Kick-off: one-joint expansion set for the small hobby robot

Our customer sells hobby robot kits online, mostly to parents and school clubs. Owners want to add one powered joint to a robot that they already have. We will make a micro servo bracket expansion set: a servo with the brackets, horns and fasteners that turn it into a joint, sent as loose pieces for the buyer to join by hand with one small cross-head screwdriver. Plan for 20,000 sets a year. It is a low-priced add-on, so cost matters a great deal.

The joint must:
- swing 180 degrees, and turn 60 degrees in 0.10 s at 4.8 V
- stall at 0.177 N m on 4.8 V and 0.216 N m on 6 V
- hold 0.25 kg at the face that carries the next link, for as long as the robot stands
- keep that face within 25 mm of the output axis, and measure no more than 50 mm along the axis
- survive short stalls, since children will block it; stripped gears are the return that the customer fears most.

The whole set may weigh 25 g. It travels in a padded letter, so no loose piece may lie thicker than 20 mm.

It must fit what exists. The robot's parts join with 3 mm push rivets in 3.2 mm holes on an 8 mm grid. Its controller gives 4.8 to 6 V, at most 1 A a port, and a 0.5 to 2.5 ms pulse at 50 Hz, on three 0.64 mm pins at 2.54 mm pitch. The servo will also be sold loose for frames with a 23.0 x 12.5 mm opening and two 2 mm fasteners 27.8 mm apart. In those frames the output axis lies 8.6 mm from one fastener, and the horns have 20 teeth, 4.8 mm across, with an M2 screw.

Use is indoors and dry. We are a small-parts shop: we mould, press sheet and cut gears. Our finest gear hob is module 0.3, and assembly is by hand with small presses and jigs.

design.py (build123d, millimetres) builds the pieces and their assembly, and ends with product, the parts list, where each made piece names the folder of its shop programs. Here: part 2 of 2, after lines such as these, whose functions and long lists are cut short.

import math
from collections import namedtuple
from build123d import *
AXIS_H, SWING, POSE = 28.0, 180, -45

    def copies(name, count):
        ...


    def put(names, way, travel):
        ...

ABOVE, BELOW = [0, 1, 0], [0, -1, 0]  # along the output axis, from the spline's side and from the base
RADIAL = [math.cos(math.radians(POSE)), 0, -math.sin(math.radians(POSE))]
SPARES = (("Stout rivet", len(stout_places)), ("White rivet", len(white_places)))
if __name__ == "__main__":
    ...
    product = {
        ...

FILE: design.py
        "order": [
            {"group": "motor", "steps": [{"put": ["Motor can-1", "Motor cap-1", "Motor rotor-1"]}, put(["Motor pinion-1"], ABOVE, 5)]},
            *[{"group": f"{n.lower()} gear", "steps": [{"put": [f"{n} wheel-1"]}, put([f"{n} pinion-1"], ABOVE, 5)]} for n in ("First", "Second", "Third")],
            {"group": "bottom", "steps": [{"put": ["Bottom cover-1"]}, put(["Motor pad-1"], ABOVE, 6)]},
            {"group": "servo", "steps": [
                {"put": ["Middle case-1"]},
                put(["Middle pin-1"], ABOVE, 10),
                # The case is still empty below: the shaft stands on an anvil there, which takes the press of the output gear.
                # A slot in the anvil holds the flats, and a nest in the ram the lug, so that the two are clocked.
                put(["Output shaft-1"], ABOVE, 10),
                put(["@first gear"], ABOVE, 14),
                put(["@second gear"], ABOVE, 14),
                put(["@third gear"], ABOVE, 12),
                put(["Output gear-1"], ABOVE, 10),
                put(["Top cover-1"], ABOVE, 20),
                put(["Potentiometer body-1", "Potentiometer rotor-1"], BELOW, 18),
                put(["@motor"], BELOW, 18),
                put(["Board-1"], BELOW, 5),
                put(["@bottom"], BELOW, 8),
                put(copies("Case screw", 4), BELOW, 22),
                put(["Label-1"], [0, 0, 1], 5),
            ]},
            {"group": "horn", "steps": [{"put": ["Double horn-1"]}, put(["Horn plate-1"], BELOW, 6), put(copies("Plate screw", 2), BELOW, 8)]},
            {"put": ["Holder-1"]},
            # The servo slides in at the holder's open side, its lead trailing: the lead can't pass between case and flange.
            put(["@servo"], [0, 0, -1], 15),
            *[put([f"Ear rivet-{k}", f"Ear rivet pin-{k}"], ABOVE, 15) for k in (1, 2)],
            put(["Yoke-1"], RADIAL, 30),
            put(["Pivot rivet-1", "Pivot rivet pin-1"], BELOW, 8),
            put(["@horn"], ABOVE, 8),
            put(["Horn screw-1"], ABOVE, 8),
            *[{"put": [f"Plate rivet-{k}", f"Plate rivet pin-{k}"], "path": [[0, -6, 0], way]} for k, way in ((1, [-20, 0, 20]), (2, [20, 0, -20]))],
            put(["Plug housing-1", *copies("Plug contact", 3)], [0, 0, 1], 5),
            put(["Single horn-1"], [0, 0, 1], 10),
            *[put([f"{name}-{k + 1}", f"{name} pin-{k + 1}"], [0, 0, 1], 10) for name, count in SPARES for k in range(count)],
        ],
        "show": [{"move": {"output": angle - POSE}, "seconds": seconds} for angle, seconds in ((-SWING / 2, 1), (SWING / 2, 2.4), (0, 1.2), (POSE, 1))],
        "stands": False,
        "part_of": "small hobby robot",
        "mounted": ["Holder-1"],
        "beside": ["Single horn-1", *[copy for name, count in SPARES for copy in copies(name, count) + copies(f"{name} pin", count)]],
        "spec": {"grams": 22, "volts": 6, "loads": [{"joint": "output", "newton_metres": 0.216}]},
    }
